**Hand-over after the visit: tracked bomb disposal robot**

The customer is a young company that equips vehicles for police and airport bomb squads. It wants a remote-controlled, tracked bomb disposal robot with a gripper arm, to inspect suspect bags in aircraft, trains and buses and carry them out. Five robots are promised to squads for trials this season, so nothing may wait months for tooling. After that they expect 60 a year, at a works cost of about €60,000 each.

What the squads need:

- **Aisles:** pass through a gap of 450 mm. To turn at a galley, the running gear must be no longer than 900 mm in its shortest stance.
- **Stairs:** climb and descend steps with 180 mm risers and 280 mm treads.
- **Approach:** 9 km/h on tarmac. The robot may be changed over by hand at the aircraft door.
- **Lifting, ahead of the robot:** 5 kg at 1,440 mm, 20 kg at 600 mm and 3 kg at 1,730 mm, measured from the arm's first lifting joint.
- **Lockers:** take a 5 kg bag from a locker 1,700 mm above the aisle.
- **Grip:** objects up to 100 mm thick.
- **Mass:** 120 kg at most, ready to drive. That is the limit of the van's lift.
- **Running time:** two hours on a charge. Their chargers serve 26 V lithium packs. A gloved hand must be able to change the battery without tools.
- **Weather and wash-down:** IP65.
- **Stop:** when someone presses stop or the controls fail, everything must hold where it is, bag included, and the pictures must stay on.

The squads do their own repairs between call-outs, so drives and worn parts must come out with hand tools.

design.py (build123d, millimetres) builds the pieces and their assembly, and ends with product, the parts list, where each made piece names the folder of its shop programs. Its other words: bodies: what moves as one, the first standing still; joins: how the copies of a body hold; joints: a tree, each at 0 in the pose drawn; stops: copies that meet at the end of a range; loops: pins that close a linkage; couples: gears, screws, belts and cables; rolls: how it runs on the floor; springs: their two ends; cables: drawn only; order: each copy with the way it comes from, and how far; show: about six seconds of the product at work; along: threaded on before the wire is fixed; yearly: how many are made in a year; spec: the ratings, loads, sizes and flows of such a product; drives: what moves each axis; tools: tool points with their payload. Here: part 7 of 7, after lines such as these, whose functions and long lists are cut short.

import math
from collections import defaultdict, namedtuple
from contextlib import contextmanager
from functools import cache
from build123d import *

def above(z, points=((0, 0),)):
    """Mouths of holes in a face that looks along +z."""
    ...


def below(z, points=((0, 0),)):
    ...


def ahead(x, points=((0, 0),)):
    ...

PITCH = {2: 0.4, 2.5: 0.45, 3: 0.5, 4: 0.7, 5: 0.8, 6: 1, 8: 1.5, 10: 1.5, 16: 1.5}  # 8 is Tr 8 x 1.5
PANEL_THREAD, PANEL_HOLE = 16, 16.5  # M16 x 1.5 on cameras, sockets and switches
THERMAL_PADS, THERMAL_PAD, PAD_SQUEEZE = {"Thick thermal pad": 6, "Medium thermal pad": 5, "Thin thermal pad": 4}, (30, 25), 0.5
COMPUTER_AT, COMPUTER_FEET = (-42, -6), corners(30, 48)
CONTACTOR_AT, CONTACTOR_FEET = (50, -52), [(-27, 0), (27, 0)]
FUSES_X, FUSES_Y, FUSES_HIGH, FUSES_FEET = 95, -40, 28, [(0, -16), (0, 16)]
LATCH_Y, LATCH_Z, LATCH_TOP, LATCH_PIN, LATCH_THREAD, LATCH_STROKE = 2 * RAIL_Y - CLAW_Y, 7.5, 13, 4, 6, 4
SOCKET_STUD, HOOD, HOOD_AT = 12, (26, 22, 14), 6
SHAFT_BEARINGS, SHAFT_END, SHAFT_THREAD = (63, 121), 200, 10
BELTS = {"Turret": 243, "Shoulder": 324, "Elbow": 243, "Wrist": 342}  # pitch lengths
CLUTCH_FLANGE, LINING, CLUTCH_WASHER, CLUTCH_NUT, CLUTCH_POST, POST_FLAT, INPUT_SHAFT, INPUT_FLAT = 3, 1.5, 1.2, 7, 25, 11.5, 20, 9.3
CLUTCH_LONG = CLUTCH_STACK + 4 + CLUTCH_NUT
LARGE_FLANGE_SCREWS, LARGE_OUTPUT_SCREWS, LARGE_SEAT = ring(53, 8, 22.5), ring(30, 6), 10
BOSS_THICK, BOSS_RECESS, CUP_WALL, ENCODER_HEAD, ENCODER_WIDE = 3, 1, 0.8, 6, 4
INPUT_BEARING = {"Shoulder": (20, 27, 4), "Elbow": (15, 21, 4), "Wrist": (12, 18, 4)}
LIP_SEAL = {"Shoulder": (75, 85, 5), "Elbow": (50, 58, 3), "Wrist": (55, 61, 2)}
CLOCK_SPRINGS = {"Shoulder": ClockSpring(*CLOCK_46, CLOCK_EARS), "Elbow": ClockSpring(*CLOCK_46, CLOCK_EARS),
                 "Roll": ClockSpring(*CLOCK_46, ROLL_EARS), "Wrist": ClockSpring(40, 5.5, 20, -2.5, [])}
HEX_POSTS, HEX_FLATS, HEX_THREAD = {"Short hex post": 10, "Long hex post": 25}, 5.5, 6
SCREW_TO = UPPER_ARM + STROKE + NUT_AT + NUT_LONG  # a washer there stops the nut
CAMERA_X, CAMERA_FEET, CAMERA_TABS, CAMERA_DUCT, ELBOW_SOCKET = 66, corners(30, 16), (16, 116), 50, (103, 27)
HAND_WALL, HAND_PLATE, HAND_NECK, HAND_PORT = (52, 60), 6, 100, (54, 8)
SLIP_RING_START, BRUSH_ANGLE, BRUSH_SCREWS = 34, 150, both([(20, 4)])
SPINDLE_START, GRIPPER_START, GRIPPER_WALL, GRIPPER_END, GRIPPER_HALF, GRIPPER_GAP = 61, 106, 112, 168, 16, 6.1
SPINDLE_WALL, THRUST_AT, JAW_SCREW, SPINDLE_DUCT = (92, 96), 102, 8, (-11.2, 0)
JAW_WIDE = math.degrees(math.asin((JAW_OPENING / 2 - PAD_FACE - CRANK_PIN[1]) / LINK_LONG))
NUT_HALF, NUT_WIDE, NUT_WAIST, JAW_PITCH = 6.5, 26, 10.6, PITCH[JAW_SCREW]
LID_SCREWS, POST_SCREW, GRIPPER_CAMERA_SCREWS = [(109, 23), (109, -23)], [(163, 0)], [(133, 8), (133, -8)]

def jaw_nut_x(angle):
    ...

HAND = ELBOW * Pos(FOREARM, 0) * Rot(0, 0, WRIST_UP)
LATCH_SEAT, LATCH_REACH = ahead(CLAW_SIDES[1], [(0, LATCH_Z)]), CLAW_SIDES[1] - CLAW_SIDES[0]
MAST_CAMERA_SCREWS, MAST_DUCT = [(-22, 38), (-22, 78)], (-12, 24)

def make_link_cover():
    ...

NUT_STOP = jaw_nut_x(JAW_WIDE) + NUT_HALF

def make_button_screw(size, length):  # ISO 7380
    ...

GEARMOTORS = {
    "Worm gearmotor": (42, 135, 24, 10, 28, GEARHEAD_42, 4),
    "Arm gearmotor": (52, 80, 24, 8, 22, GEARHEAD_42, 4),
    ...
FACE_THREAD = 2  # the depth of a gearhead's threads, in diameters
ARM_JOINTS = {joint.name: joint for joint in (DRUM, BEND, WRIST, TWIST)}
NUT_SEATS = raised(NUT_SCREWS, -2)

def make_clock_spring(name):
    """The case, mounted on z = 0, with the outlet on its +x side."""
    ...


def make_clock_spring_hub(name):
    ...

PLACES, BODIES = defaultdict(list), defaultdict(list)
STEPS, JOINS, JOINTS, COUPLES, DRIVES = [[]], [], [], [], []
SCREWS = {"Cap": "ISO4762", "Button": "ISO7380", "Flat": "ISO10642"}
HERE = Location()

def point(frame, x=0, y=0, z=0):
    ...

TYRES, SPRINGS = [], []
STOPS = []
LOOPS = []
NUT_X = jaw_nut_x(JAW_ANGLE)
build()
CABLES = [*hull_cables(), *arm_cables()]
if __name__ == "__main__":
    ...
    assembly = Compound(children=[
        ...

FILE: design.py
        *[place * make_clock_spring("Wrist") for place in PLACES["Wrist clock spring"]],  # Wrist clock spring
        *[place * make_clock_spring_hub("Wrist") for place in PLACES["Wrist clock spring hub"]],  # Wrist clock spring hub
        *[place * make_link_cover() for place in PLACES["Link cover"]],  # Link cover
        *[place * make_button_screw(3, 10) for place in PLACES["Button screw M3x10"]],  # Button screw M3x10
    ])


# ================================================================ product
def made(material, finish, **more):
    return {"material": material, "finish": finish, **more}


def bought(name, finish, grams=None, **more):
    return {"bought": name, "finish": finish, **({"grams": grams} if grams else {}), **more}


def taps(places, size, depth, male=False):
    return [{"male": male, "d": size, "pitch": PITCH.get(size, 1.5), "from": point(place), "to": point(place, 0, 0, -depth)} for place in places]


def stud(size, depth):
    return taps([HERE], size, depth, male=True)


ALLOY, STRONG, SHEET, PROFILE = "aluminium 6061-T6", "aluminium 7075-T6", "aluminium 5052-H32", "aluminium 6063-T6"
SHAFT_STEEL, STAINLESS = "alloy steel 42CrMo4", "stainless steel 304"
CHAMPAGNE, BLACK, HULL_GREY = "#a99b89 anodised aluminium", "#1b1b1d anodised aluminium", "#c3c3cf paint"
OLIVE, GRAPHITE, SLATE = "#89918a anodised aluminium", "#626765 anodised aluminium", "#75757d anodised aluminium"
MOTOR_NAMES = {
    "Worm gearmotor": ("geared DC motor 24 V 130 W, planetary 49:1, 20 N m, with spring brake and absolute encoder, 42 mm", 950),
    "Arm gearmotor": ("flat DC motor 24 V 120 W on a flat planetary gearhead 4.3:1, with brake and encoder, 52 mm", 700),
    "Elbow motor": ("flat DC motor 24 V 50 W, 0.25 N m, with brake and encoder, 52 mm", 350),
    "Telescope gearmotor": ("geared DC motor 24 V 60 W, planetary 14:1, with thrust bearings and absolute encoder, 32 mm", 330),
    "Wrist gearmotor": ("geared DC motor 24 V 50 W, planetary 4.8:1, with brake and encoder, 32 mm", 260),
    "Roll gearmotor": ("geared DC motor 24 V 40 W, planetary 231:1, 5 N m, with brake and encoder, 28 mm", 220),
    "Jaw gearmotor": ("geared DC motor 24 V 30 W, planetary 44:1, 2.4 N m, with encoder, 22 mm", 125),
}
BEARINGS = {"Pivot bearing": ("ball bearing 61911-2RS 55x80x13", 180), "Shaft bearing": ("ball bearing 61905-2RS 25x42x9", 42), "Spindle bearing": ("ball bearing 61806-2RS 30x42x7", 24),
            "Worm bearing": ("angular contact ball bearing 7003 AC 17x35x10", 36), "Idler bearing": ("BEARING 6001", None)}
RING_GRAMS = {"Shoulder": 110, "Elbow": 150, "Wrist": 80, "Roll": 80}  # of the crossed roller bearings
THIN_GRAMS = {"Shoulder": 5.9, "Elbow": 3.6, "Wrist": 3.1}  # of the input bearings 6704, 6702 and 6701

PIECES = {
    **{name: made(ALLOY, HULL_GREY) for name in ("Side plate", "Turret housing")},
    **{name: made(SHEET, HULL_GREY) for name in ("Tub", "Front deck", "Rear deck")},
    **{name: made(ALLOY, "aluminium") for name in ("Cross bar", "Seam bar", "Worm housing", "Worm cap", "Worm motor flange", "Push tube")},
    **{name: made(SHEET, "aluminium") for name in ("Tray", "Elbow motor plate", "Turret motor plate")},
    **{name: made(ALLOY, CHAMPAGNE) for name in (
        "Bulkhead", "Antenna bracket", "Battery claw", "Latch block", "Turret ring", "Belt cover", "Roof plate", "Mast base", "Radio box", "Shoulder housing", "Shoulder cap", "Tube foot", "Mouth collar", "Elbow base",
        "Elbow housing", "Roll housing", "Roll nose", "Forearm neck", "Forearm", "Wrist link", "Link cover", "Hand housing", "Hand plate", "Pivot flange")},
    **{name: made(SHEET, CHAMPAGNE) for name in (
        "Battery front cap", "Battery rear cap", "Bulkhead cover", "Brow plate", "Radio cover", "Elbow cover", "Roll cover", "Camera bracket", "Forearm cover",
        "Oval cover", "Link guard", "Hand cover")},
    **{name: made(PROFILE, CHAMPAGNE) for name in ("Battery case", "Inner tube", "Outer tube", "Tube strip")},
    **{name: made(ALLOY, BLACK) for name in ("Battery rail", "Turret cone", "Shoulder body", "Socket bar", "Wheel hub")},
    **{name: made(SHEET, BLACK) for name in ("Body cover", "Finger plate")},
    **{name: made(STRONG, OLIVE) for name in ("Flipper arm", "Flipper frame", "Rail post", "Sprocket")},
    **{name: made(STRONG, SLATE) for name in ("Gripper body", "Gripper lid", "Finger")},
    **{name: made(SHAFT_STEEL, "blackened steel") for name in ("Pivot tube", "Drive shaft", "Seal sleeve", "Idler axle", "Spindle", "Spindle spacer", "Roll gear", "Jaw nut")},
    **{name: made(SHAFT_STEEL, "nickel") for name in ("Crank link", "Guide link")},
    **{name: made("HDPE", "black plastic") for name in ("Top rail", "Bottom rail")},
    **{name: made("PTFE", "brown plastic") for name in ("Piston bush", "Mouth bush")},  # filled with bronze
    **{name: made("rubber EPDM", "black rubber") for name in ("Deck gasket", "Tub seal", "Finger pad", "Wiper")},
    **{name: made("FR4", "green plastic") for name in ("Axis board", "Power board")},
    "Worm": made(SHAFT_STEEL, "steel"),
    **{name: made(STRONG, "aluminium") for name in ("Shoulder flange", "Elbow flange", "Roll flange")},
    **{name: made(ALLOY, "aluminium") for name in ("Shoulder sleeve", "Elbow sleeve", "Roll sleeve")},
    **{name: made(SHAFT_STEEL, "blackened steel") for name in ("Wrist flange", "Shoulder shaft", "Elbow shaft", "Wrist shaft", "Elbow retainer")},
    **{f"{name} {part}": made(STAINLESS, "stainless steel") for name in ARM_JOINTS for part in ("land", "tube")},
    **{name: made(STAINLESS, "stainless steel") for name in ("Wrist retainer", "Gear cover")},
    "Shoulder retainer": made(ALLOY, CHAMPAGNE),
    "Roll pinion": made("bearing steel 100Cr6", "blackened steel"),
    "Guide key": made("acetal (POM)", "white plastic"),
    "Jaw screw": made("phosphor bronze", "bronze", threads=taps(above(round(NUT_STOP - 1)), JAW_SCREW, round(NUT_STOP - 1) - GRIPPER_WALL + 2, male=True)),
    "Clutch washer": made(STAINLESS, "stainless steel"),
    "Idler disc": made(ALLOY, GRAPHITE),
    "Tensioner cover": made(SHEET, GRAPHITE),
    "Slotted bracket": made(STAINLESS, "stainless steel"),
    "Track": made("rubber NR", "#38373a rubber"),
    "Clutch hub": made(SHAFT_STEEL, "blackened steel", threads=taps(above(CLUTCH_LONG), CLUTCH_POST, CLUTCH_NUT + 1, male=True)),
    **{name: made(STAINLESS, "stainless steel") for name in ("Stay plate", "Stay tube")},
}
for name, entry in PIECES.items():
    entry["folder"] = name.lower().replace(" ", "_")
PIECES["Turret motor plate"]["folder"] = PIECES["Elbow motor plate"]["folder"]
PIECES["Drive shaft"]["threads"] = taps(above(SHAFT_END), 25, SHAFT_THREAD, male=True)
PIECES["Jaw nut"]["threads"] = taps(ahead(NUT_HALF), JAW_SCREW, 2 * NUT_HALF)

for name, (title, grams) in MOTOR_NAMES.items():
    holes, thread = GEARMOTORS[name][5:]
    PIECES[name] = bought(title, "#2a2a2c paint", grams, threads=taps(above(0, holes), thread, FACE_THREAD * thread))
    PIECES[f"{name} shaft"] = bought(title, "steel")
for name, (title, grams) in BEARINGS.items():
    PIECES[f"{name} inner ring"] = bought(title, "steel", grams and round(0.35 * grams))
    PIECES[f"{name} outer ring"] = bought(title, "steel", grams and round(0.65 * grams))
TURRET_UNIT = "turret strain wave reducer, high-torque gear set of size 25, 160:1, hollow, with crossed roller bearing, seal and output encoder"
PIECES["Turret reducer"] = bought(TURRET_UNIT, "#b5a894 paint", 950)

PIECES["Turret reducer output"] = bought(TURRET_UNIT, "steel", threads=taps(above(0, LARGE_OUTPUT_SCREWS), 6, 11))
PIECES["Turret reducer input"] = bought(TURRET_UNIT, "steel")
for name, joint in ARM_JOINTS.items():
    title = f"{name.lower()} strain wave gear set, cup type, high torque, size {joint.gear.size}, {joint.ratio}:1"
    for part, share in (("circular spline", 0.42), ("flexspline", 0.18), ("wave generator", 0.4)):
        PIECES[f"{name} {part}"] = bought(title, "steel", round(share * joint.gear.grams))
    for part, share in (("inner ring", 0.35), ("outer ring", 0.65)):
        PIECES[f"{name} bearing {part}"] = bought("crossed roller bearing {}x{}x{}, sealed, preloaded".format(*joint.bearing), "steel", round(share * RING_GRAMS[name]))
        if name in INPUT_BEARING:
            PIECES[f"{name} shaft bearing {part}"] = bought("thin-section ball bearing {}x{}x{}, sealed".format(*INPUT_BEARING[name]), "steel", round(share * THIN_GRAMS[name], 1))
    for size in (joint.inner_shim, joint.outer_shim):
        PIECES["Shim {}x{}".format(*size)] = bought("shim ring {}x{}, picked from 0.05 to 0.6 in steps of 0.025".format(*size), "stainless steel")
    if joint.ring:
        PIECES[f"{name} encoder ring"] = bought(f"magnetic pole ring {joint.land}x{joint.ring}x{ENCODER_WIDE}, absolute track", "black plastic", 6)
        PIECES[f"{name} lip seal"] = bought("shaft seal {}x{}x{}".format(*LIP_SEAL[name]), "black rubber", 5, material="rubber NBR")
TRUNK_WAYS = "2 ways of 10 A, 1 of 5 A"
for name, ways, travel, grams in (("Shoulder", f"{TRUNK_WAYS}, 5 of 1 A", 480, 24), ("Elbow", f"{TRUNK_WAYS}, 4 of 3 A, 19 of 1 A", 420, 28),
                                  ("Roll", f"{TRUNK_WAYS}, 5 of 1 A", 480, 22), ("Wrist", "6 ways of 2.5 A, 18 of 0.5 A", 340, 10)):
    title = "flat-cable clock spring {}x{} in an aluminium case, {}, {} degrees of travel".format(*CLOCK_SPRINGS[name][:2], ways, travel)
    PIECES[f"{name} clock spring"] = bought(title, "aluminium", grams)
    PIECES[f"{name} clock spring hub"] = bought(title, "black plastic", 3)
TURRET_CAPSULE = f"capsule slip ring 22 mm, {TRUNK_WAYS}, 9 of 1 A, and a coaxial way of 50 ohm to 3 GHz"
PIECES["Turret slip ring"] = bought(TURRET_CAPSULE, "aluminium", 45)
PIECES["Turret slip ring rotor"] = bought(TURRET_CAPSULE, "black plastic", 20)
PIECES["Trunk connector"] = bought("keyed in-line plug and socket, 10 ways, 3 mm pitch, 5 A a way, in a self-adhesive clip", "black plastic", 5)
for name, long in HEX_POSTS.items():
    PIECES[name] = bought(f"hexagon spacer M3x{long}, male and female", "stainless steel", round(0.18 * long, 1), threads=stud(3, HEX_THREAD) + taps(above(long), 3, HEX_THREAD))
PIECES["Encoder head"] = bought("magnetic read head 6 mm, 5 V, for a gap of 3 mm", "black plastic", 1)
for name, gap in THERMAL_PADS.items():
    PIECES[name] = bought("soft thermal gap pad {}x{}x{}, 5 W/mK, insulating, self-adhesive".format(*THERMAL_PAD, gap + PAD_SQUEEZE), "grey rubber", round(2.4 * gap), material="silicone")
for name, long in BELTS.items():
    PIECES[f"{name} belt"] = bought(f"toothed belt HTD {long}-3M-9", "black rubber", 8, material="rubber")
# Cap screws are class 12.9, zinc flake coated; the others are A2-70. All but those of wheels and the draw screws, which have nuts, go in with a sealing thread locker
PIECES.update({name: bought(f"{SCREWS[name.split()[0]]} {name.split()[2]}", "zinc steel" if name.startswith("Cap") else "stainless steel") for name in PLACES if " screw M" in name})
TRACK_MOTOR = "flat geared brushless motor 24 V 250 W with two windings, 30:1, with driver, encoder and spring brake"
ROLL_MOTOR_NAME = "hollow-shaft torque motor 24 V 50 W, 0.7 N m, with brake, encoder and a second, absolute encoder on the through tube, 60 mm"
WHEEL, THRUST, LEAD_SCREW = "pneumatic wheel 4.00-4 with chevron tread", "needle thrust bearing AXK 0821 with two washers, 8x21x4", "lead screw set Tr 16x4 with bronze nut"
ZOOM_CAMERA, SMALL_CAMERA = "colour camera 12 V 4 W with LED ring, IP65", "miniature colour camera 12 V 1 W, IP65"
PLUNGER = "stainless index plunger M6 with rest position, pin 4 mm, stroke 4 mm, spring 3 to 12 N"
PIECES.update({
    "Drive gearmotor": bought(TRACK_MOTOR, "#2a2a2c paint", 1350),
    "Drive gearmotor socket": bought(TRACK_MOTOR, "steel", 100),
    "Roll motor": bought(ROLL_MOTOR_NAME, "#2a2a2c paint", 400),
    "Roll motor shaft": bought(ROLL_MOTOR_NAME, "steel", 20),
    "Lead screw": bought(LEAD_SCREW, "steel", 390, threads=taps(above(SCREW_TO), 6, 13)),
    "Lead nut": bought(LEAD_SCREW, "bronze", 60, threads=taps(NUT_SEATS, 3, 3.8)),
    "Slip ring": bought("slip ring brush block, 10 ways and index, 2 A", "black plastic", 6, threads=taps(above(HAND_WALL[0], BRUSH_SCREWS), 2.5, 6)),
    "Slip ring rotor": bought("slip ring drum 23x30, 10 ways and index, 2 A", "brass", 20),
    "Thrust washer": bought(THRUST, "steel", 2),
    "Thrust bearing": bought(THRUST, "steel", 4),
    "Pinion bearing": bought("drawn cup needle bearing HK 1010 10x14x10", "steel", 4),
    "Worm wheel": bought("throated worm wheel DIN 3976, module 2.5, 40 teeth, for 2 starts at 63 mm, CuSn12Ni, bored 55 with two keyways", "bronze", material="phosphor bronze"),
    "Tyre": bought(WHEEL, "#33363f rubber", 1350, material="rubber"),
    "Track cord": bought("endless aramid cord fabric band 52x1, rubberised", "#38373a rubber", 90, material="fabric"),
    "Rim": bought(WHEEL, "#77777b paint", 350),
    "Motor pulley": bought("toothed pulley HTD 3M, 16 teeth, flanged, 8 mm D bore", "aluminium", 4),
    "Clutch pulley": bought("toothed pulley HTD 3M, 48 teeth, steel, 25 mm bore", "steel", 85),
    "Wrist pulley": bought("toothed pulley HTD 3M, 36 teeth, 12 mm D bore", "aluminium", 15),
    "Clutch lining": bought("friction lining 42x25x1.5", "brown plastic", 3),
    "Disc spring": bought("disc spring, K series, 41.5x25.5x0.5, free height 1.4", "blackened steel", 3),
    "Clutch nut": bought("locknut DIN 981 KM5 M25x1.5", "steel", 28, threads=taps(above(CLUTCH_NUT), CLUTCH_POST, CLUTCH_NUT)),
    "Sprocket nut": bought("locknut DIN 981 KM5 M25x1.5", "zinc steel", 28, threads=taps(above(CLUTCH_NUT), 25, CLUTCH_NUT)),
    "Sprocket tab washer": bought("tab washer DIN 5406 MB5", "zinc steel", 6),
    "Draw nut": bought("ISO4032 M6", "stainless steel"),
    "Draw washer": bought("spherical washer DIN 6319 C 6.4", "blackened steel", 1),
    "Tab washer": bought("tab washer DIN 5406 MB5", "steel", 6),
    "Track pin": bought("hardened stainless dowel pin ISO 8734 4x55", "stainless steel", 5.4),
    "Battery latch": bought(PLUNGER, "stainless steel", 4, threads=stud(LATCH_THREAD, LATCH_REACH)),
    "Battery latch pin": bought(PLUNGER, "black plastic", 4),
    "Breather": bought("membrane breather plug M16, IP68, 4 l/min at 70 mbar", "black plastic", 5, threads=stud(PANEL_THREAD, 6)),
    "Jaw seal": bought("shaft seal 8x12x3", "black rubber", 1, material="rubber NBR"),
    "Lead seal": bought("single-wire seal for a 4 mm hole and a 1 mm lead", "black rubber", material="silicone"),
    "Slot washer": bought("ISO7089 M4", "stainless steel"),
    "Stop washer": bought("washer DIN 440 6.6x22x2", "zinc steel", 5),
    "Pack band": bought("foam tape 40x3, self-adhesive", "black rubber", 6, material="foam"),
    "Pack pad": bought("foam pad 80x40x3, self-adhesive", "black rubber", 1, material="foam"),
    "Pivot seal": bought("shaft seal DIN 3760 60x75x7", "black rubber", 20, material="rubber NBR"),
    "Shaft seal": bought("shaft seal DIN 3760 30x40x7", "black rubber", 7, material="rubber NBR"),
    "Roll seal": bought("face seal for a 55 mm shaft, 66x4", "black rubber", 9, material="rubber NBR"),
    "Deck grommet": bought("cable grommet for an 18 mm hole", "black rubber", material="rubber EPDM"),
    "Tray grommet": bought("cable grommet for a 22 mm hole", "black rubber", material="rubber EPDM"),
    "Aerial grommet": bought("cable grommet for a 5 mm hole", "black rubber", material="rubber EPDM"),
    "Radio grommet": bought("cable grommet for an 8 mm hole", "black rubber", material="rubber EPDM"),
    "Camera sleeve": bought("rubber cable sleeve for a 6.5 mm hole", "black rubber", material="rubber EPDM"),
    "Forearm sleeve": bought("rubber cable sleeve for a 20 mm hole", "black rubber", material="rubber EPDM"),
    "Trunk sleeve": bought("rubber cable sleeve for an 8 mm hole, 8 long", "black rubber", material="rubber EPDM"),
    "Link sleeve": bought("rubber cable sleeve for an 11 mm hole", "black rubber", material="rubber EPDM"),
    "Mast conduit": bought("long cable grommet for a 12 mm hole", "black rubber", material="rubber EPDM"),
    "Circlip": bought("retaining clip DIN 471 55x2", "blackened steel", 11, flexible=True, material="spring steel"),
    "Worm wheel key": bought("parallel key DIN 6885 B 10x8x25", "steel", 16),
    "Drive key": bought("parallel key DIN 6885 A 8x7x22", "steel", 9),
    "Hub washer": bought("washer DIN 6340 10.5x35x3", "blackened steel", 20),
    "Mast spacer": bought("spacer sleeve 8x4.3x12", "stainless steel", 3),
    "Standoff": bought("STANDOFF M3x8", "stainless steel"),
    "Tube dowel": bought("hardened dowel pin ISO 8734 3x12", "steel", 0.7),
    "Push pin": bought("hardened dowel pin ISO 8734 4x60", "steel", 6),
    "Large dowel": bought("hardened dowel pin ISO 8734 6x16", "steel", 3.5),
    "Small dowel": bought("hardened dowel pin ISO 8734 4x12", "steel", 1.2),
    "Cross pin": bought("hardened dowel pin ISO 8734 3x12", "steel", 0.7),
    "Link pin": bought("hardened dowel pin ISO 8734 4x24", "steel", 2.4),
    "Finger pin": bought("hardened dowel pin ISO 8734 4x22", "steel", 2.2),
    "Panel nut": bought("ISO4035 M16x1.5", "nickel"),
    "Die spring": bought("die spring ISO 10243 red 16x89, 21.7 N/mm", "#b3202c paint", 48, material="spring steel"),
    "Knob pin": bought("locking pin 8x28 with mushroom knob", "black plastic", 18),
    "R-clip": bought("R-clip DIN 11024 2 mm", "zinc steel", 3, flexible=True, material="spring steel"),
    "Hull camera": bought("driving camera 12 V 1 W, M16, IP67", "black plastic", 45, threads=stud(PANEL_THREAD, 14)),
    "Stop button": bought("emergency stop button 16 mm, 2 NC, 24 V 3 A", "red plastic", 30, threads=stud(PANEL_THREAD, 14)),
    "Main switch": bought("key switch 16 mm, 24 V 5 A, IP65", "stainless steel", 35, threads=stud(PANEL_THREAD, 14)),
    "Battery socket": bought("blind-mate battery connector, fixed half, M16, 2 poles, 26 V DC 80 A", "black plastic", 30, threads=stud(PANEL_THREAD, SOCKET_STUD)),
    "Socket hood": bought("insulating right-angle hood M16 with union nut, for two cores of 10 mm2", "black plastic", 12, threads=taps(above(0), PANEL_THREAD, SOCKET_STUD - HOOD_AT + 1)),
    "Battery plug": bought("blind-mate battery connector, free half, M16, 2 poles, 26 V DC 80 A", "black plastic", 30, threads=stud(PANEL_THREAD, 8)),
    "Accessory socket": bought("accessory socket with locking lever, 8 poles, 12 V DC 2 A", "aluminium", 45, threads=stud(PANEL_THREAD, 12)),
    "Arm socket": bought("accessory socket M10 with cap, 12 V DC 1 A", "#a99b89 paint", 12, threads=stud(10, 5)),
    "Port cap": bought("accessory port M10 with 44 mm cap, 12 V DC 1 A", "#a99b89 paint", 35, threads=stud(10, 5)),
    "Strap eye": bought("strap eye 12 mm on an M4 stud", "stainless steel", 4, threads=stud(4, 6)),
    "Lashing knob": bought("lashing knob 20x40 with cross hole, M6", "stainless steel", 60, threads=stud(6, 10)),
    "Whip antenna": bought("whip antenna 433 MHz", "black plastic", 45, threads=stud(6, 10)),
    "Rod antenna": bought("rod antenna 2.4 GHz", "white plastic", 90, threads=stud(10, 12)),
    "Battery pack": bought("lithium-ion pack 26 V 40 Ah with protection board, thermistor and 80 A main fuse", "blue plastic", 6750),
    "Computer": bought("embedded computer 12 V 15 W with CAN, radio receiver, video switch with a differential input, tilt sensors and watchdog", "#2a2a2c paint", 380, threads=taps(below(0, COMPUTER_FEET), 4, 9)),
    "Contactor": bought("DC contactor, 2 poles, 100 A, coil 24 V 3 W", "black plastic", 190, threads=taps(below(0, CONTACTOR_FEET), 4, 8)),
    "Fuse block": bought("fuse block with two mini blade fuses, 32 V DC 25 A", "black plastic", 30, threads=taps(below(0, FUSES_FEET), 3, 7)),
    "Feed fuse block": bought("fuse block with two blade fuses, 32 V DC, 40 A and 5 A", "black plastic", 35, threads=taps(below(0, FUSES_FEET), 3, 7)),
    "Radio": bought("video radio 12 V 5 W", "aluminium", 70),
    "Mast camera": bought("zoom camera 12 V 4 W, IP65", "#a99b89 paint", 330, threads=taps(above(0, MAST_CAMERA_SCREWS), 3, 7)),
    "Elbow camera": bought(ZOOM_CAMERA, "#b4aa9c paint", 260, threads=taps(below(0, CAMERA_FEET), 4, 8)),
    "Elbow camera lens": bought(ZOOM_CAMERA, "black plastic", 15),
    "Gripper camera": bought(SMALL_CAMERA, "#55555a paint", 45, threads=taps(above(0, [(0, y) for _, y in GRIPPER_CAMERA_SCREWS]), 3, 7)),
    "Gripper camera lens": bought(SMALL_CAMERA, "black plastic", 8),
    "Clip mount": bought("adhesive quick-release clip mount", "black plastic", 8),
})

product = {
    "name": "Tracked bomb disposal robot",
    "yearly": 60,
    "pieces": PIECES,
    "bodies": dict(BODIES),
    "joins": JOINS,
    "joints": JOINTS,
    "stops": STOPS,
    "loops": LOOPS,
    "couples": COUPLES,
    "drives": DRIVES,
    "springs": SPRINGS,
    # 5 kg is the rating at 1440 mm; the load chart runs from 20 kg at 600 mm to 3 kg at 1730 mm. It holds over the flippers, fore and aft:
    # to the side, the controller limits the reach to keep the weight inside the tracks
    "tools": [{"on": "Gripper body-1", "at": point(HAND, 240), "payload_kg": 5}],
    "rolls": {"along": [0, -1, 0], "wheels": TYRES},
    "cables": CABLES,
    "order": STEPS[0],
    "show": [
        {"move": {"roll": 350}, "seconds": 1.2},
        {"move": {"front right flipper": -14, "front left flipper": -14, "rear right flipper": 40, "rear left flipper": 40, "turret": 25, "jaws": round(jaw_nut_x(JAW_WIDE) - NUT_X, 2)}, "seconds": 1.2},
        {"move": {"shoulder": -35, "telescope": -60, "elbow": 30, "wrist": -35, "gripper roll": 90}, "seconds": 1.5},
        {"move": {"jaws": 0}, "seconds": 0.6},
        {"move": {"shoulder": 10, "telescope": 140, "elbow": 75, "wrist": -20, "forearm roll": 90, "turret": -45}, "seconds": 2},
    ],
    # IP65 needs a film of flange sealant under every cover and flange; it is not drawn, and only the decks and the tub have a gasket
    "spec": {"grams": 107000, "volts": 26, "ip": 65, "run_hours": 2},
}
